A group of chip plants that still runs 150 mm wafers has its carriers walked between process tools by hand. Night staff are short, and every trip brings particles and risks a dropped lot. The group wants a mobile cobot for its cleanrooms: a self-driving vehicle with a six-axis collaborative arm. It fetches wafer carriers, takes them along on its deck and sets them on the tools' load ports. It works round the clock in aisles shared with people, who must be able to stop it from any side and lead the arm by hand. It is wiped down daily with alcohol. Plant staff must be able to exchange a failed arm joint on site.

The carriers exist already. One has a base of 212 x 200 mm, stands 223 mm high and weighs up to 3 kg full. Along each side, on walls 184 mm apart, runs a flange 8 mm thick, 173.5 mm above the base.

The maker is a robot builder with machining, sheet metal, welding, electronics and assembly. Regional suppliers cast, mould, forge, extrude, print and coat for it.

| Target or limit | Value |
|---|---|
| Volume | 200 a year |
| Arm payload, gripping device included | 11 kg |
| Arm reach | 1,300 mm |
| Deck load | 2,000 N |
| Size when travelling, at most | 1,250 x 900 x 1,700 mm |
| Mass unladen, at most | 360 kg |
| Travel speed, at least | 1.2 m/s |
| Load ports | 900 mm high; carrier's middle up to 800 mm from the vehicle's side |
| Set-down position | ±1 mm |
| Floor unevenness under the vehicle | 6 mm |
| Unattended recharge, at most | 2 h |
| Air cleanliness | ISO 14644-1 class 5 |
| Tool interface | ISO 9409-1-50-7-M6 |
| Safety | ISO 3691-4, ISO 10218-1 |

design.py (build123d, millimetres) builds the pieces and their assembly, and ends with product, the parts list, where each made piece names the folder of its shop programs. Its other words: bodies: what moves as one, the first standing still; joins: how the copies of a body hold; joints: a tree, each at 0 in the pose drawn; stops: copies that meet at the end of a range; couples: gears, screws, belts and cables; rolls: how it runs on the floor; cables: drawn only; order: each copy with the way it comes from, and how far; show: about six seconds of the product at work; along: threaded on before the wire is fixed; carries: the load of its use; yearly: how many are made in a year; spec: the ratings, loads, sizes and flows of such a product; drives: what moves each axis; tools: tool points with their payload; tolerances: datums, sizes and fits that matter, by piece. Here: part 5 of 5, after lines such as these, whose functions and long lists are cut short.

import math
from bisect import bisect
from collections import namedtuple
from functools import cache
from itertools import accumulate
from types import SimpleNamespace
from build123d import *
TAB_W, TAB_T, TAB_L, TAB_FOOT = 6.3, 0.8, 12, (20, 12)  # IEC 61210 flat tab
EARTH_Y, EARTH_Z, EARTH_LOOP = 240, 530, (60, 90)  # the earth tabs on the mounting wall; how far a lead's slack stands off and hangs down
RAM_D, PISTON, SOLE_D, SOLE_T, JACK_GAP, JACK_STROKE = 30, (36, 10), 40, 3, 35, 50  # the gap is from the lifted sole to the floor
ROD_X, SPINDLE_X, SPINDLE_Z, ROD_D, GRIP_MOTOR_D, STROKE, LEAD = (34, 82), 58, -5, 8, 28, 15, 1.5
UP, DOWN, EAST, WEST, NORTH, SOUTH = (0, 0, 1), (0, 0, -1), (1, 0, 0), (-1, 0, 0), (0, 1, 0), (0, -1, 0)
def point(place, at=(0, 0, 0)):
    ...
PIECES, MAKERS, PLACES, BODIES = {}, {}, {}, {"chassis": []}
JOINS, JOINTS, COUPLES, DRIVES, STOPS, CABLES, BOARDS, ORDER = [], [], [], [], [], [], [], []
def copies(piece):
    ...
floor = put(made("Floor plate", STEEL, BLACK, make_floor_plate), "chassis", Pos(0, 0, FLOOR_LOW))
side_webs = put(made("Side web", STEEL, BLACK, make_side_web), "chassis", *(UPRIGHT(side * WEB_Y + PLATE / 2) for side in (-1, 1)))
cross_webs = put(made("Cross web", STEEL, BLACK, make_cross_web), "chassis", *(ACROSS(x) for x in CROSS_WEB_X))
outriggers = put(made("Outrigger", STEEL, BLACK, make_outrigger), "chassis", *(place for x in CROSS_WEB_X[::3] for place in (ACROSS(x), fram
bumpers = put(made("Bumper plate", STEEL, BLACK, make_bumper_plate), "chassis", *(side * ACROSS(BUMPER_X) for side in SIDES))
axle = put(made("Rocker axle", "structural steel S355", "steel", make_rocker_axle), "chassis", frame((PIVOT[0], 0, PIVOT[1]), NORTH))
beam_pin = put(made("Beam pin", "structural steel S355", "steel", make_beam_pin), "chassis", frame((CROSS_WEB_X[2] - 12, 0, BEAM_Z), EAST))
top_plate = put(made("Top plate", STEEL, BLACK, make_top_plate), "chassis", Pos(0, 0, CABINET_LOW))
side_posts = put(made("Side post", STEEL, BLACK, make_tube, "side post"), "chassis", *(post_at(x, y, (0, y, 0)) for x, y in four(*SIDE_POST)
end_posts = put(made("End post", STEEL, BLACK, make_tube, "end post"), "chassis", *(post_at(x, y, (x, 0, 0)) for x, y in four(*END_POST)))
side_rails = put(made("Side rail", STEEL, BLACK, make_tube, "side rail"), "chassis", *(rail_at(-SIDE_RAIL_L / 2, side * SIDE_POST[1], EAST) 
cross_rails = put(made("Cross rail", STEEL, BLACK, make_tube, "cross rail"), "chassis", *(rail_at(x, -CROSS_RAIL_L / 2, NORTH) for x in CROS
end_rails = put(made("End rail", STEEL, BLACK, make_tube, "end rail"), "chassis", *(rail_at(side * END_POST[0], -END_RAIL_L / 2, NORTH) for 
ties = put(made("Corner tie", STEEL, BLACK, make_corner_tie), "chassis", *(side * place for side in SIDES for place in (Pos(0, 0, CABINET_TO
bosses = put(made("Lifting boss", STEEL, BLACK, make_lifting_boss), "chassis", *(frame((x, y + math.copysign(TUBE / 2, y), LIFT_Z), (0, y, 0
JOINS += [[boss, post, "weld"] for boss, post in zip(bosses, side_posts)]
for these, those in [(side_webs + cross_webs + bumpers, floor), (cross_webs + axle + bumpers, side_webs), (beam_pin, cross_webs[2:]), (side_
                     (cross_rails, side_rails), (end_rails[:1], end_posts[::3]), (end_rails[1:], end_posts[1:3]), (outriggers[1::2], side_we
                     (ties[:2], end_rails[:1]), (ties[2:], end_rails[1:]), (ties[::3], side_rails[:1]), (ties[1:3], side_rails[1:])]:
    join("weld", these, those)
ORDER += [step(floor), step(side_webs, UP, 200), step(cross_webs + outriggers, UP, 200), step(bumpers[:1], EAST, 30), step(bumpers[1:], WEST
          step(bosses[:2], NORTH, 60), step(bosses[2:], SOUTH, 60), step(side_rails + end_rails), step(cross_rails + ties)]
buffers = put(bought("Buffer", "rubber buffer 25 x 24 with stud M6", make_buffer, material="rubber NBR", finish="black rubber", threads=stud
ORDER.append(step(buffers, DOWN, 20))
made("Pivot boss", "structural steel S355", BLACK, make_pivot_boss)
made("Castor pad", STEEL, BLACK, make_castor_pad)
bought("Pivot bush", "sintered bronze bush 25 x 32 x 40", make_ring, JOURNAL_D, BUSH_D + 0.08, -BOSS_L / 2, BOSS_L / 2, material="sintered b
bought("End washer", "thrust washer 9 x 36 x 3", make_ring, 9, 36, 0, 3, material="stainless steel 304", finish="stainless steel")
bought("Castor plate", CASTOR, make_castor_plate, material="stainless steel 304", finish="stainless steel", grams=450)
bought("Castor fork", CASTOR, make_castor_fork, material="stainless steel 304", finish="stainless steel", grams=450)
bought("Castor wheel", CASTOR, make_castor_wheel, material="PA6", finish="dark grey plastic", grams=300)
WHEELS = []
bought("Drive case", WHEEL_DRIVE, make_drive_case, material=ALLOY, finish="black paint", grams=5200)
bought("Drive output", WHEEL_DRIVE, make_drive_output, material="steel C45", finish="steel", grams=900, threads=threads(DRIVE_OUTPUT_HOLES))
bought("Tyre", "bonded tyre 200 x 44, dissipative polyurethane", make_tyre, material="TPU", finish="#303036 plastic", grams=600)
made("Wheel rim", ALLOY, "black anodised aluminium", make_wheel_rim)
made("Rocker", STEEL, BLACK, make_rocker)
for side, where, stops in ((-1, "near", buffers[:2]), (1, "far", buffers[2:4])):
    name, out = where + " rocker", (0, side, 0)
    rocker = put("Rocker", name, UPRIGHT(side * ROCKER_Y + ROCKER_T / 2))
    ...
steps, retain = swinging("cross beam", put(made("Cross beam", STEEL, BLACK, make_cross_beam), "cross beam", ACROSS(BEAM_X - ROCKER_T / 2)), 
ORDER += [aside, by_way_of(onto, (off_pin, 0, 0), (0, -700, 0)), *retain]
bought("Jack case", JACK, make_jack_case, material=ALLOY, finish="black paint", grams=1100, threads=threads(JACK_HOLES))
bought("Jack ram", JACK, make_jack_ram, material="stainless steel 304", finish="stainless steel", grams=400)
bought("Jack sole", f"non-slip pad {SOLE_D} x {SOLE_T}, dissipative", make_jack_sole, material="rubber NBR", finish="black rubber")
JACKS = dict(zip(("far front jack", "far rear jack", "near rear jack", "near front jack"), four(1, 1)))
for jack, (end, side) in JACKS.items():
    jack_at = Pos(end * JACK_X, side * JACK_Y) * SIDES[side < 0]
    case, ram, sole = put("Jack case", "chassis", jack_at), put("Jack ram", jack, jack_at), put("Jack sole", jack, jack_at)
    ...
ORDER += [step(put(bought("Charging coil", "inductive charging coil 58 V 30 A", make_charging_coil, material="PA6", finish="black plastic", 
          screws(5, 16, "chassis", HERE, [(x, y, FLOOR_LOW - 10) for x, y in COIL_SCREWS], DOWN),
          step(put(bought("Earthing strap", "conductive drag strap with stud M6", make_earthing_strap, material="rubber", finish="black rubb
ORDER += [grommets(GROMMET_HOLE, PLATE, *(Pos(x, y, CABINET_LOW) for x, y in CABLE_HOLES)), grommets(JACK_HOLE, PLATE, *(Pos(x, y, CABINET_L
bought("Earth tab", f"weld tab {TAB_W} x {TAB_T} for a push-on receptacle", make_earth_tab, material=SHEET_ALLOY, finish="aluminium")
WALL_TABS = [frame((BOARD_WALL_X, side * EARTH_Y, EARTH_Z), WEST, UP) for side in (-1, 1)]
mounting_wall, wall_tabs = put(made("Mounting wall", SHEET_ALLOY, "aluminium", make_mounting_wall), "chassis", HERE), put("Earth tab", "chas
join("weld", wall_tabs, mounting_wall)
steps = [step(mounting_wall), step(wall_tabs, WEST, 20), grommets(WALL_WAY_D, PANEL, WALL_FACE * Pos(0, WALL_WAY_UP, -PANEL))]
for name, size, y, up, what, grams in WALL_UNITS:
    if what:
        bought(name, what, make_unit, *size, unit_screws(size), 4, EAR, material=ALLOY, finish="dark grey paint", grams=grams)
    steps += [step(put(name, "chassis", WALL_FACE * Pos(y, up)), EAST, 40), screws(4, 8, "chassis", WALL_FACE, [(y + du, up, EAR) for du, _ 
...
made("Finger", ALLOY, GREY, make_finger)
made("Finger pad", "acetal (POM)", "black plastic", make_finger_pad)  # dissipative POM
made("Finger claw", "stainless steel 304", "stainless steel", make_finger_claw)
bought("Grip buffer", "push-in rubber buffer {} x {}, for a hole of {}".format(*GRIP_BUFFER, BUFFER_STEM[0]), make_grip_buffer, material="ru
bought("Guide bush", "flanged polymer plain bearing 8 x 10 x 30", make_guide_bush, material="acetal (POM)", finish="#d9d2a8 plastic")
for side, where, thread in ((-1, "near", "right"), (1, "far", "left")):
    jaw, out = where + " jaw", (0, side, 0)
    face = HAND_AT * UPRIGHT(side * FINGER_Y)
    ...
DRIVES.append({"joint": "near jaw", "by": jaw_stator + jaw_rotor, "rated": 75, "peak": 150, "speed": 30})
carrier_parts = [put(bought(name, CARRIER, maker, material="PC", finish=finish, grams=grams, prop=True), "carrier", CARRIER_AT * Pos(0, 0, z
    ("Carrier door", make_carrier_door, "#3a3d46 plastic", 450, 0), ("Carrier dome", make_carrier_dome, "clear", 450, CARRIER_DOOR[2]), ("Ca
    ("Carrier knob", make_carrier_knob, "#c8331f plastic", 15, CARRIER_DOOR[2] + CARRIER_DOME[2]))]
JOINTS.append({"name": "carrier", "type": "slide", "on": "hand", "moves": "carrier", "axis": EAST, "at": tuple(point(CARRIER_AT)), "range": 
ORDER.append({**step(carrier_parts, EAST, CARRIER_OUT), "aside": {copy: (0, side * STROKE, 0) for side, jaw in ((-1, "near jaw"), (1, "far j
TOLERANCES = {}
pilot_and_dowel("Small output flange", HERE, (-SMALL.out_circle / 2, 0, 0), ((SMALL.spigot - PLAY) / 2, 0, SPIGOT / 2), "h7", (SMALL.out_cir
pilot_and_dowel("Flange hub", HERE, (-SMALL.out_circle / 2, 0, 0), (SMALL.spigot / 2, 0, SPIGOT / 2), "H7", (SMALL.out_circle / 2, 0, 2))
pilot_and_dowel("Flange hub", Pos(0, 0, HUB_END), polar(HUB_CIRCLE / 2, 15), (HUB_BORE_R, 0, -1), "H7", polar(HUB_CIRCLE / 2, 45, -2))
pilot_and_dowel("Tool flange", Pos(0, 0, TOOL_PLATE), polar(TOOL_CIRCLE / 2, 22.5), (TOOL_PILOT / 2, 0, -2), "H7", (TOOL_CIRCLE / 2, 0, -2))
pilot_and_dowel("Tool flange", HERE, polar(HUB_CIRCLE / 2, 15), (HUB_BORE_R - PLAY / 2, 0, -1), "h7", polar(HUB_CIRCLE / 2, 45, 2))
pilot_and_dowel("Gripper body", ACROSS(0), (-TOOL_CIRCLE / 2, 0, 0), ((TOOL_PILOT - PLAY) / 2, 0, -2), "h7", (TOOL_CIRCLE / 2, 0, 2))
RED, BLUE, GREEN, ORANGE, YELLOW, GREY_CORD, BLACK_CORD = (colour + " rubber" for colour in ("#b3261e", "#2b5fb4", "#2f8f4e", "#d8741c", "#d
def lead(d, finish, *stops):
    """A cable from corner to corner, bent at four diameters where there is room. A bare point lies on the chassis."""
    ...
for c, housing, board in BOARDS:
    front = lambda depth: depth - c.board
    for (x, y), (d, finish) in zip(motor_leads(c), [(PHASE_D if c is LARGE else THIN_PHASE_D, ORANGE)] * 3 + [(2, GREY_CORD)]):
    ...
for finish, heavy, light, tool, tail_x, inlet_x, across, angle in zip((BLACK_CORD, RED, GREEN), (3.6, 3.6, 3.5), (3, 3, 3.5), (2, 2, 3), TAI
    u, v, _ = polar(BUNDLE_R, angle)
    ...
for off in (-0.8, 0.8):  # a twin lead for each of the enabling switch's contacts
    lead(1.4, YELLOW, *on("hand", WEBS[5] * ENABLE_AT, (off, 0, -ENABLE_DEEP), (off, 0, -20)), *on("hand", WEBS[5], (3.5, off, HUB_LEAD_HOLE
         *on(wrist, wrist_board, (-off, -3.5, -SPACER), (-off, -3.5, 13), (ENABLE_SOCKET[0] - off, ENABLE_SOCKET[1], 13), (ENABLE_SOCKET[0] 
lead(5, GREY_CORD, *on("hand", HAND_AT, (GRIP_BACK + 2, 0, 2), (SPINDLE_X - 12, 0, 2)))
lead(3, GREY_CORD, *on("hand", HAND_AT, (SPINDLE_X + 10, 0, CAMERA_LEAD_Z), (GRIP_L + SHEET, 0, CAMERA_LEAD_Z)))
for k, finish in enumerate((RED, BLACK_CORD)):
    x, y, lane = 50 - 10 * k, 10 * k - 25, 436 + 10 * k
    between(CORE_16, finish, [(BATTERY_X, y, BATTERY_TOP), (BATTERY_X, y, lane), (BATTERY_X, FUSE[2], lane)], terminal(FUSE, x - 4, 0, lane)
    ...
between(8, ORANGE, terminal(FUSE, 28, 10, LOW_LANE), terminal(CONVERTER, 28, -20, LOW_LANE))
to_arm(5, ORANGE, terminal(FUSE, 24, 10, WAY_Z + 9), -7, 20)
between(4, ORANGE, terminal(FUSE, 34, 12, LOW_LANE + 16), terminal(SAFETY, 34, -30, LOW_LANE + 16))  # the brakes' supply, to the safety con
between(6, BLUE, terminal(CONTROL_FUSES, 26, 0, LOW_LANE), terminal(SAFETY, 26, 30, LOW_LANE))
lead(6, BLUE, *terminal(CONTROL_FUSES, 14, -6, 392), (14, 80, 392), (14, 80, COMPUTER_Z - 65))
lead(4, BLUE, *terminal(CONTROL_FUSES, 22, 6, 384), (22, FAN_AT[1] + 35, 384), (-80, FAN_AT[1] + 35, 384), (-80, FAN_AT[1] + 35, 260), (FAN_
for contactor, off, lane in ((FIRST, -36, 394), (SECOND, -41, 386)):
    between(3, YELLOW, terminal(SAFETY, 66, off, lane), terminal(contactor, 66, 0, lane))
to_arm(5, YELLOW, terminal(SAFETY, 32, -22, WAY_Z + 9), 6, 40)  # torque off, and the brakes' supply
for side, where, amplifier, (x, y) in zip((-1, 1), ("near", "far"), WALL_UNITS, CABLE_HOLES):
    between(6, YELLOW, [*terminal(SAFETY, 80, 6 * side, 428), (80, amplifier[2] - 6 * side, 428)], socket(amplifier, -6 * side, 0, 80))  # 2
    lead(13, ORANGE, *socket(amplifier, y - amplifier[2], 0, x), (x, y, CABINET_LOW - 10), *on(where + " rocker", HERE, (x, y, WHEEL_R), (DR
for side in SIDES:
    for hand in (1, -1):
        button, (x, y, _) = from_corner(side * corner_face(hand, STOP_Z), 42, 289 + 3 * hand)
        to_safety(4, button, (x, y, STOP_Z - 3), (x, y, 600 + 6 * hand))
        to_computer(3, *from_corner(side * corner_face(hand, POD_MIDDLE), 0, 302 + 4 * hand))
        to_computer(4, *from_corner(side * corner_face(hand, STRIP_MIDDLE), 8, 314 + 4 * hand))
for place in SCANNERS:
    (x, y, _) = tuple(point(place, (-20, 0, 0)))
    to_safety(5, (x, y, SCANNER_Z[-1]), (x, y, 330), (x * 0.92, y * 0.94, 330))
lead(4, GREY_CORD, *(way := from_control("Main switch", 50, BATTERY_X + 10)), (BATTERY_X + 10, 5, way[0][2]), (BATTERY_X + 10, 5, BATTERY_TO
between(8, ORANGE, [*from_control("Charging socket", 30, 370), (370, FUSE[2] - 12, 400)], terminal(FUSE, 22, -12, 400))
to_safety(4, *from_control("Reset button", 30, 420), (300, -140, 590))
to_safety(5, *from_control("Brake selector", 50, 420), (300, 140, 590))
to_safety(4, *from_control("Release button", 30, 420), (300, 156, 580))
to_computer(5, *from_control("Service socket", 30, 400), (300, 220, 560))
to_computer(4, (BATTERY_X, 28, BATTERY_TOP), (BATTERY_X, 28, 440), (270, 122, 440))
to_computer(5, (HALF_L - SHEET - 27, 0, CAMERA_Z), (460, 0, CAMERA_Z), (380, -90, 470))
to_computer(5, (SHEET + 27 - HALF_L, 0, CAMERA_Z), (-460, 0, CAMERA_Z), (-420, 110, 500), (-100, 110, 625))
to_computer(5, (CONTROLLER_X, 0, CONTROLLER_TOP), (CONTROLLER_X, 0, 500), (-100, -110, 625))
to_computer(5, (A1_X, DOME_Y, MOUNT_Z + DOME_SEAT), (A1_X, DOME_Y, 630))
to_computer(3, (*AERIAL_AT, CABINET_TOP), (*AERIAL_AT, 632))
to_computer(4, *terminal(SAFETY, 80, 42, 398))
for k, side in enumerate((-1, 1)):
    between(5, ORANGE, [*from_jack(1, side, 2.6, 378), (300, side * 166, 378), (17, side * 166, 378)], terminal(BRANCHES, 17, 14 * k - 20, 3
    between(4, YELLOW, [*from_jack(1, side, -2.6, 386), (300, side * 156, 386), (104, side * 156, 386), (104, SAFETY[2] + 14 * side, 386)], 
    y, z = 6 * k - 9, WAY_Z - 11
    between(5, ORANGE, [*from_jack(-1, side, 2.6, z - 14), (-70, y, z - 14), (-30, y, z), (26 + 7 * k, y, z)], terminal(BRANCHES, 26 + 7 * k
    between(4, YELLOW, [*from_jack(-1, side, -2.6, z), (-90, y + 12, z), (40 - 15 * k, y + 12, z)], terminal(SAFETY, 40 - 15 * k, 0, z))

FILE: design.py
# A green and yellow lead of 2.5 mm2 earths each side panel to the mounting wall. Its slack lets the panel come off far enough to pull the receptacle.
for panel_tab, wall_tab in zip(PANEL_TABS, WALL_TABS):
    (off, sag), start, end = EARTH_LOOP, point(panel_tab, (0, 0, TAB_L)), point(wall_tab, (0, 0, TAB_L))
    inward, behind = point(panel_tab, (0, 0, off)), point(wall_tab, (0, 0, off))
    lead(4, GREEN, *map(tuple, (start, inward, inward - (0, 0, sag), behind - (0, 0, sag), behind, end)))


if __name__ == "__main__":
    assembly = Compound(children=[
        *copies("Floor plate"),  # Floor plate
        *copies("Side web"),  # Side web
        *copies("Cross web"),  # Cross web
        *copies("Outrigger"),  # Outrigger
        *copies("Bumper plate"),  # Bumper plate
        *copies("Rocker axle"),  # Rocker axle
        *copies("Beam pin"),  # Beam pin
        *copies("Top plate"),  # Top plate
        *copies("Side post"),  # Side post
        *copies("End post"),  # End post
        *copies("Side rail"),  # Side rail
        *copies("Cross rail"),  # Cross rail
        *copies("End rail"),  # End rail
        *copies("Corner tie"),  # Corner tie
        *copies("Lifting boss"),  # Lifting boss
        *copies("Buffer"),  # Buffer
        *copies("Rocker"),  # Rocker
        *copies("Pivot boss"),  # Pivot boss
        *copies("Pivot bush"),  # Pivot bush
        *copies("Castor pad"),  # Castor pad
        *copies("Castor wheel"),  # Castor wheel
        *copies("Castor plate"),  # Castor plate
        *copies("Castor fork"),  # Castor fork
        *copies("Cap screw M8x16"),  # Cap screw M8x16
        *copies("End washer"),  # End washer
        *copies("Cap screw M8x20"),  # Cap screw M8x20
        *copies("Drive case"),  # Drive case
        *copies("Drive output"),  # Drive output
        *copies("Wheel rim"),  # Wheel rim
        *copies("Tyre"),  # Tyre
        *copies("Cap screw M6x20"),  # Cap screw M6x20
        *copies("Jack case"),  # Jack case
        *copies("Jack ram"),  # Jack ram
        *copies("Jack sole"),  # Jack sole
        *copies("Countersunk screw M8x30"),  # Countersunk screw M8x30
        *copies("Cap screw M5x10"),  # Cap screw M5x10
        *copies("Cross beam"),  # Cross beam
        *copies("Charging coil"),  # Charging coil
        *copies("Cap screw M5x16"),  # Cap screw M5x16
        *copies("Earthing strap"),  # Earthing strap
        *copies("Grommet 32x6"),  # Grommet 32x6
        *copies("Grommet 30x6"),  # Grommet 30x6
        *copies("Mounting wall"),  # Mounting wall
        *copies("Earth tab"),  # Earth tab
        *copies("Grommet 44x4"),  # Grommet 44x4
        *copies("Wheel amplifier"),  # Wheel amplifier
        *copies("Cap screw M4x8"),  # Cap screw M4x8
        *copies("Navigation computer"),  # Navigation computer
        *copies("Top hat rail"),  # Top hat rail
        *copies("Button screw M4x6"),  # Button screw M4x6
        *copies("Main fuse"),  # Main fuse
        *copies("Contactor"),  # Contactor
        *copies("Drive fuses"),  # Drive fuses
        *copies("Converter"),  # Converter
        *copies("Safety controller"),  # Safety controller
        *copies("Charger"),  # Charger
        *copies("Brake chopper"),  # Brake chopper
        *copies("Control fuses"),  # Control fuses
        *copies("Arm controller"),  # Arm controller
        *copies("Cap screw M5x8"),  # Cap screw M5x8
        *copies("Filter fan"),  # Filter fan
        *copies("Battery"),  # Battery
        *copies("Battery strap"),  # Battery strap
        *copies("Cap screw M6x8"),  # Cap screw M6x8
        *copies("Skirt"),  # Skirt
        *copies("Skirt ledge"),  # Skirt ledge
        *copies("Slot wall"),  # Slot wall
        *copies("Band"),  # Band
        *copies("Black button screw M5x8"),  # Black button screw M5x8
        *copies("Scanner head"),  # Scanner head
        *copies("Scanner optics"),  # Scanner optics
        *copies("Scanner bracket"),  # Scanner bracket
        *copies("Cap screw M5x12"),  # Cap screw M5x12
        *copies("Corner cover"),  # Corner cover
        *copies("Pod aerial"),  # Pod aerial
        *copies("Light strip"),  # Light strip
        *copies("Clinch nut"),  # Clinch nut
        *copies("Corner pod"),  # Corner pod
        *copies("Tapping screw"),  # Tapping screw
        *copies("Stop button body"),  # Stop button body
        *copies("Stop button head"),  # Stop button head
        *copies("Ring nut"),  # Ring nut
        *copies("Scanner corner cover"),  # Scanner corner cover
        *copies("Deck"),  # Deck
        *copies("Grommet 20x10"),  # Grommet 20x10
        *copies("Core base"),  # Core base
        *copies("Core tube"),  # Core tube
        *copies("Core top"),  # Core top
        *copies("Dowel 8x18"),  # Dowel 8x18
        *copies("Dowel 8x24"),  # Dowel 8x24
        *copies("Diamond pin"),  # Diamond pin
        *copies("Cap screw M8x25"),  # Cap screw M8x25
        *copies("Pedestal plate"),  # Pedestal plate
        *copies("Grommet 20x6"),  # Grommet 20x6
        *copies("Dome seat"),  # Dome seat
        *copies("Dome sensor"),  # Dome sensor
        *copies("Cap screw M4x20"),  # Cap screw M4x20
        *copies("Stub aerial"),  # Stub aerial
        *copies("Pedestal cover"),  # Pedestal cover
        *copies("Cap screw M4x14"),  # Cap screw M4x14
        *copies("Side panel"),  # Side panel
        *copies("Weld stud"),  # Weld stud
        *copies("Panel catch"),  # Panel catch
        *copies("Control panel"),  # Control panel
        *copies("Depth camera"),  # Depth camera
        *copies("Button screw M4x8"),  # Button screw M4x8
        *copies("Charging socket"),  # Charging socket
        *copies("Main switch"),  # Main switch
        *copies("Reset button"),  # Reset button
        *copies("Brake selector"),  # Brake selector
        *copies("Release button"),  # Release button
        *copies("Service socket"),  # Service socket
        *copies("Inlet panel"),  # Inlet panel
        *copies("Foot"),  # Foot
        *copies("Cap screw M10x35"),  # Cap screw M10x35
        *copies("Large stator support"),  # Large stator support
        *copies("Large rotor carrier"),  # Large rotor carrier
        *copies("Large stator"),  # Large stator
        *copies("Large rotor"),  # Large rotor
        *copies("Large wave generator"),  # Large wave generator
        *copies("Large circular spline"),  # Large circular spline
        *copies("Large flexspline"),  # Large flexspline
        *copies("Bearing 6809 inner ring"),  # Bearing 6809 inner ring
        *copies("Bearing 6809 outer ring"),  # Bearing 6809 outer ring
        *copies("Large retaining ring"),  # Large retaining ring
        *copies("Bearing 6805 inner ring"),  # Bearing 6805 inner ring
        *copies("Bearing 6805 outer ring"),  # Bearing 6805 outer ring
        *copies("Large brake yoke"),  # Large brake yoke
        *copies("Large brake hub"),  # Large brake hub
        *copies("Large brake disc"),  # Large brake disc
        *copies("Large torque sensor"),  # Large torque sensor
        *copies("Large strain gauge"),  # Large strain gauge
        *copies("Dowel 6x16"),  # Dowel 6x16
        *copies("Large bearing housing"),  # Large bearing housing
        *copies("Large output flange"),  # Large output flange
        *copies("Large hollow shaft"),  # Large hollow shaft
        *copies("Large shaft liner"),  # Large shaft liner
        *copies("Large roller inner ring"),  # Large roller inner ring
        *copies("Large roller outer ring"),  # Large roller outer ring
        *copies("Large lip seal"),  # Large lip seal
        *copies("Dowel 6x12"),  # Dowel 6x12
        *copies("Shear pin 8x20"),  # Shear pin 8x20
        *copies("Large motor encoder ring"),  # Large motor encoder ring
        *copies("Large output encoder ring"),  # Large output encoder ring
        *copies("Large drive board"),  # Large drive board
        *copies("Read head"),  # Read head
        *copies("Large gap pad"),  # Large gap pad
        *copies("Strain relief"),  # Strain relief
        *copies("Large rear flange"),  # Large rear flange
        *copies("Lead bush"),  # Lead bush
        *copies("Large clamp disc"),  # Large clamp disc
        *copies("Black countersunk screw M5x12"),  # Black countersunk screw M5x12
        *copies("Black cap screw M8x20"),  # Black cap screw M8x20
        *copies("Black cap screw M6x20"),  # Black cap screw M6x20
        *copies("Black cap screw M3x10"),  # Black cap screw M3x10
        *copies("Black countersunk screw M3x10"),  # Black countersunk screw M3x10
        *copies("Board spacer"),  # Board spacer
        *copies("Black cap screw M6x25"),  # Black cap screw M6x25
        *copies("Cap screw M3x6"),  # Cap screw M3x6
        *copies("Black cap screw M6x40"),  # Black cap screw M6x40
        *copies("Shoulder"),  # Shoulder
        *copies("Black cap screw M8x25"),  # Black cap screw M8x25
        *copies("Upper arm"),  # Upper arm
        *copies("Medium stator support"),  # Medium stator support
        *copies("Medium rotor carrier"),  # Medium rotor carrier
        *copies("Medium stator"),  # Medium stator
        *copies("Medium rotor"),  # Medium rotor
        *copies("Medium wave generator"),  # Medium wave generator
        *copies("Medium circular spline"),  # Medium circular spline
        *copies("Medium flexspline"),  # Medium flexspline
        *copies("Bearing 6808 inner ring"),  # Bearing 6808 inner ring
        *copies("Bearing 6808 outer ring"),  # Bearing 6808 outer ring
        *copies("Medium retaining ring"),  # Medium retaining ring
        *copies("Bearing 6804 inner ring"),  # Bearing 6804 inner ring
        *copies("Bearing 6804 outer ring"),  # Bearing 6804 outer ring
        *copies("Medium brake yoke"),  # Medium brake yoke
        *copies("Medium brake hub"),  # Medium brake hub
        *copies("Medium brake disc"),  # Medium brake disc
        *copies("Medium torque sensor"),  # Medium torque sensor
        *copies("Medium strain gauge"),  # Medium strain gauge
        *copies("Dowel 5x16"),  # Dowel 5x16
        *copies("Medium bearing housing"),  # Medium bearing housing
        *copies("Medium output flange"),  # Medium output flange
        *copies("Medium hollow shaft"),  # Medium hollow shaft
        *copies("Medium shaft liner"),  # Medium shaft liner
        *copies("Medium roller inner ring"),  # Medium roller inner ring
        *copies("Medium roller outer ring"),  # Medium roller outer ring
        *copies("Medium lip seal"),  # Medium lip seal
        *copies("Dowel 5x12"),  # Dowel 5x12
        *copies("Shear pin 6x20"),  # Shear pin 6x20
        *copies("Medium motor encoder ring"),  # Medium motor encoder ring
        *copies("Medium output encoder ring"),  # Medium output encoder ring
        *copies("Medium drive board"),  # Medium drive board
        *copies("Medium gap pad"),  # Medium gap pad
        *copies("Medium rear flange"),  # Medium rear flange
        *copies("Medium clamp disc"),  # Medium clamp disc
        *copies("Black countersunk screw M4x12"),  # Black countersunk screw M4x12
        *copies("Black cap screw M5x16"),  # Black cap screw M5x16
        *copies("Black cap screw M5x25"),  # Black cap screw M5x25
        *copies("Black cap screw M5x40"),  # Black cap screw M5x40
        *copies("Forearm"),  # Forearm
        *copies("Small stator support"),  # Small stator support
        *copies("Small rotor carrier"),  # Small rotor carrier
        *copies("Small stator"),  # Small stator
        *copies("Small rotor"),  # Small rotor
        *copies("Small wave generator"),  # Small wave generator
        *copies("Small circular spline"),  # Small circular spline
        *copies("Small flexspline"),  # Small flexspline
        *copies("Bearing 6806 inner ring"),  # Bearing 6806 inner ring
        *copies("Bearing 6806 outer ring"),  # Bearing 6806 outer ring
        *copies("Small retaining ring"),  # Small retaining ring
        *copies("Bearing 6802 inner ring"),  # Bearing 6802 inner ring
        *copies("Bearing 6802 outer ring"),  # Bearing 6802 outer ring
        *copies("Small brake yoke"),  # Small brake yoke
        *copies("Small brake hub"),  # Small brake hub
        *copies("Small brake disc"),  # Small brake disc
        *copies("Small torque sensor"),  # Small torque sensor
        *copies("Small strain gauge"),  # Small strain gauge
        *copies("Dowel 4x16"),  # Dowel 4x16
        *copies("Small bearing housing"),  # Small bearing housing
        *copies("Small output flange"),  # Small output flange
        *copies("Small hollow shaft"),  # Small hollow shaft
        *copies("Small shaft liner"),  # Small shaft liner
        *copies("Small roller inner ring"),  # Small roller inner ring
        *copies("Small roller outer ring"),  # Small roller outer ring
        *copies("Small lip seal"),  # Small lip seal
        *copies("Dowel 4x12"),  # Dowel 4x12
        *copies("Shear pin 4x16"),  # Shear pin 4x16
        *copies("Small motor encoder ring"),  # Small motor encoder ring
        *copies("Small output encoder ring"),  # Small output encoder ring
        *copies("Drive board"),  # Drive board
        *copies("Small gap pad"),  # Small gap pad
        *copies("Small rear flange"),  # Small rear flange
        *copies("Small clamp disc"),  # Small clamp disc
        *copies("Black cap screw M4x16"),  # Black cap screw M4x16
        *copies("Black cap screw M3x12"),  # Black cap screw M3x12
        *copies("Black cap screw M2.5x10"),  # Black cap screw M2.5x10
        *copies("Black cap screw M4x25"),  # Black cap screw M4x25
        *copies("Black cap screw M4x35"),  # Black cap screw M4x35
        *copies("Elbow"),  # Elbow
        *copies("Wrist"),  # Wrist
        *copies("Small wave generator fast"),  # Small wave generator fast
        *copies("Small circular spline fast"),  # Small circular spline fast
        *copies("Small flexspline fast"),  # Small flexspline fast
        *copies("Tool drive board"),  # Tool drive board
        *copies("Flange hub"),  # Flange hub
        *copies("Guide ring"),  # Guide ring
        *copies("Enabling switch"),  # Enabling switch
        *copies("Tool flange"),  # Tool flange
        *copies("Tool socket"),  # Tool socket
        *copies("Cap screw M4x12"),  # Cap screw M4x12
        *copies("Shoulder cap"),  # Shoulder cap
        *copies("Black cap screw M4x12"),  # Black cap screw M4x12
        *copies("Elbow cap"),  # Elbow cap
        *copies("Harness coupling"),  # Harness coupling
        *copies("Forearm cap"),  # Forearm cap
        *copies("Wrist cover"),  # Wrist cover
        *copies("Black cap screw M3x8"),  # Black cap screw M3x8
        *copies("Upper arm cover"),  # Upper arm cover
        *copies("Gripper body"),  # Gripper body
        *copies("Guide rod"),  # Guide rod
        *copies("Jaw stator"),  # Jaw stator
        *copies("Jaw rotor"),  # Jaw rotor
        *copies("Lead screw"),  # Lead screw
        *copies("Tool plug"),  # Tool plug
        *copies("Gripper lid"),  # Gripper lid
        *copies("Gripper camera"),  # Gripper camera
        *copies("Button screw M3x8"),  # Button screw M3x8
        *copies("Cap screw M6x25"),  # Cap screw M6x25
        *copies("Cap screw M3x8"),  # Cap screw M3x8
        *copies("Slide guard"),  # Slide guard
        *copies("Near slide"),  # Near slide
        *copies("Guide bush"),  # Guide bush
        *copies("Lead nut right hand"),  # Lead nut right hand
        *copies("Button screw M5x10"),  # Button screw M5x10
        *copies("Finger"),  # Finger
        *copies("Finger pad"),  # Finger pad
        *copies("Grip buffer"),  # Grip buffer
        *copies("Finger claw"),  # Finger claw
        *copies("Black button screw M4x16"),  # Black button screw M4x16
        *copies("Black button screw M3x16"),  # Black button screw M3x16
        *copies("Black button screw M4x12"),  # Black button screw M4x12
        *copies("Far slide"),  # Far slide
        *copies("Lead nut left hand"),  # Lead nut left hand
        *copies("Carrier door"),  # Carrier door
        *copies("Carrier dome"),  # Carrier dome
        *copies("Cassette"),  # Cassette
        *copies("Carrier knob"),  # Carrier knob
    ])

product = {
    "name": "Mobile cleanroom cobot",
    "yearly": 200,

    "pieces": PIECES,
    "bodies": BODIES,
    # Screws are set with thread locker, and the black ones are of class 12.9 (button and countersunk heads 10.9). Paints and powders are dissipative; covers and end panels are earthed through masked spots under their screws, the side panels by leads.
    # Liquid sealant closes the arm's caps, cover and ledges and the holes of the gauges' leads, and covers the gauges; it isn't drawn
    "joins": JOINS,
    "joints": JOINTS,
    "stops": STOPS,
    "couples": COUPLES,
    "drives": DRIVES,
    "tools": [{"on": tool_flange[0], "at": tuple(point(HAND_AT)), "payload_kg": 11}],
    "rolls": {"along": EAST, "wheels": WHEELS},
    # Battery rail: 51 V, 80 A fuse, 16 mm2. Its branch fuses guard the charger (58 V 30 A from the coil: 32 A, 6 mm2), the converter (16 A), the hand charger's socket (10 A), and the arm's logic and its brakes (2 A each).
    # Drive rail: behind two contactors in series in the plus, 60 A peak, 16 mm2; the arm rests while the vehicle drives or the jacks move. The minus is never cut.
    #     Its branch fuses guard the arm controller (40 A, 10 mm2), the wheel amplifiers and the chopper (25 A, 4 mm2) and each jack (3 A, 0.75 mm2, for 1.7 A).
    #     The chopper cuts in at 63 V, 5 V over the end of charge. Each wheel's amplifier (30 A peak) reaches its motor, brake and encoder by one hybrid cable.
    # Arm rail: 51 V, which the arm controller holds to 50 A peak and 25 A in the mean, in PTFE leads (AWG 10 to the upper arm, then AWG 12) and 60 A plugs, from drive board to drive board.
    #     The plugs are single-pole 4 mm contacts in sleeves 5.5 across, a pin on the minus and a socket on the plus. Beside the two other leads one needs 9.1 of the 10.4 in the wrist's lined shafts.
    #     The control lead is threaded first, and its crimped contacts are pushed into their housing afterwards; a key lets them out again.
    # Tool rail: 51 V behind a 3 A fuse on the board of A6, in AWG 18 to the tool socket (5 A); only the bus goes on beside it. The gripper's motor has its own driver, and passes supply and bus on to the camera.
    # Control lead, beside the arm rail, in plugs for 250 V and 6 A: a pair for CAN FD, and two cores of AWG 22 at 51 V. Both return through the arm rail's minus, so no motor current can take a thin core.
    #     On each board the pair passes a TVS array at the plug and another at the pigtail.
    #     The logic core (0.4 A) isn't cut by a stop. It feeds each board's 12 V converter through a fuse and a resistor, and a suppressor holds the 12 V under the regulators' 18 V.
    #     The brake core (24 V by pulses, 0.5 A a brake, 1.4 A in all) runs through two contacts of the safety controller's relay, so a stop closes all six brakes whatever the boards do.
    # Each drive board has the inverter for its motor (60 A peak in A1 and A2, 30 A in A3, 16 A in the wrist), an input for the winding's thermistor, and two channels that check each other.
    #     Each channel has its own regulator, processor, read head, full bridge and 24-bit converter, a contact of the enabling switch (A6), a switch in the brake's lead and a way to take the torque off.
    #     The read heads count turns without supply, so A1 and A6 know which turn they are in. The controller holds the tool to 2 m/s and the moment on the base to 800 Nm.
    # Control rail: 24 V, 20 A, from the converter in 4 mm2 to its branch fuses: safety controller (6 A, 1 mm2), computer (4 A, 1 mm2) and fan (1 A, 0.5 mm2).
    #     The computer feeds and reads cameras, dome, light strips, aerials, service socket and the battery's management, 28 W in all.
    #     The safety controller reads the four stop buttons, the reset and release buttons, both scanners and each jack's load switches on two channels; it holds the contactors' coils and the torque-off inputs of amplifiers and arm controller.
    #     It runs the jacks, and lets the wheels turn only with all four at their upper switches. Until all four bear, it keeps the arm over the deck and at 0.25 m/s.
    #     A stop is of category 1: the drives slow down, the brakes close under torque, and contactors and brake relay open after 0.5 s. The jacks stay where they are. The main switch wakes the battery's management, which connects the cells.
    #     With the contactors open, the release button closes the brake relay and lifts the brake that the selector names, or both wheels' brakes, while it is held; the shorted winding lets the axis sink slowly.
    #     A hand charger does for a flat battery.
    # Ducts, ties and the plugs on the leads aren't drawn
    "cables": CABLES,
    "order": ORDER,
    "tolerances": TOLERANCES,
    "carries": [{"on": ["Deck-1"], "newtons": 2000}],
    "show": [{"move": {"roll": 500}, "seconds": 0.9},
             {"move": dict.fromkeys(JACKS, JACK_GAP), "seconds": 0.4},
             {"move": {"A2": -25, "A3": -20, "A5": 45}, "seconds": 0.6},
             {"move": {"A1": 120, "A2": -20, "A3": -40, "A4": 34, "A5": 55.5, "A6": -16.7}, "seconds": 1},
             {"move": {"A1": -75, "A2": -20, "A3": -35, "A4": 16.6, "A5": 54.1, "A6": -7.2}, "seconds": 1.4},
             {"move": {"A2": -5, "A3": -55, "A4": 17.4, "A5": 58.8, "A6": -8.8}, "seconds": 0.5},
             {"move": {"near jaw": STROKE}, "seconds": 0.5},
             {"move": {"near jaw": 0}, "seconds": 0.5},
             {"move": {"A1": 0, "A2": -25, "A3": -20, "A4": 0, "A5": 45, "A6": 0}, "seconds": 0.9},
             {"move": {"A2": 0, "A3": 0, "A5": 0}, "seconds": 0.5},
             {"move": dict.fromkeys(JACKS, 0), "seconds": 0.3}],
    "spec": {"grams": 295000, "volts": 51, "ip": 20, "mates": [[tool_flange[0], "PCD 50"]]},
}
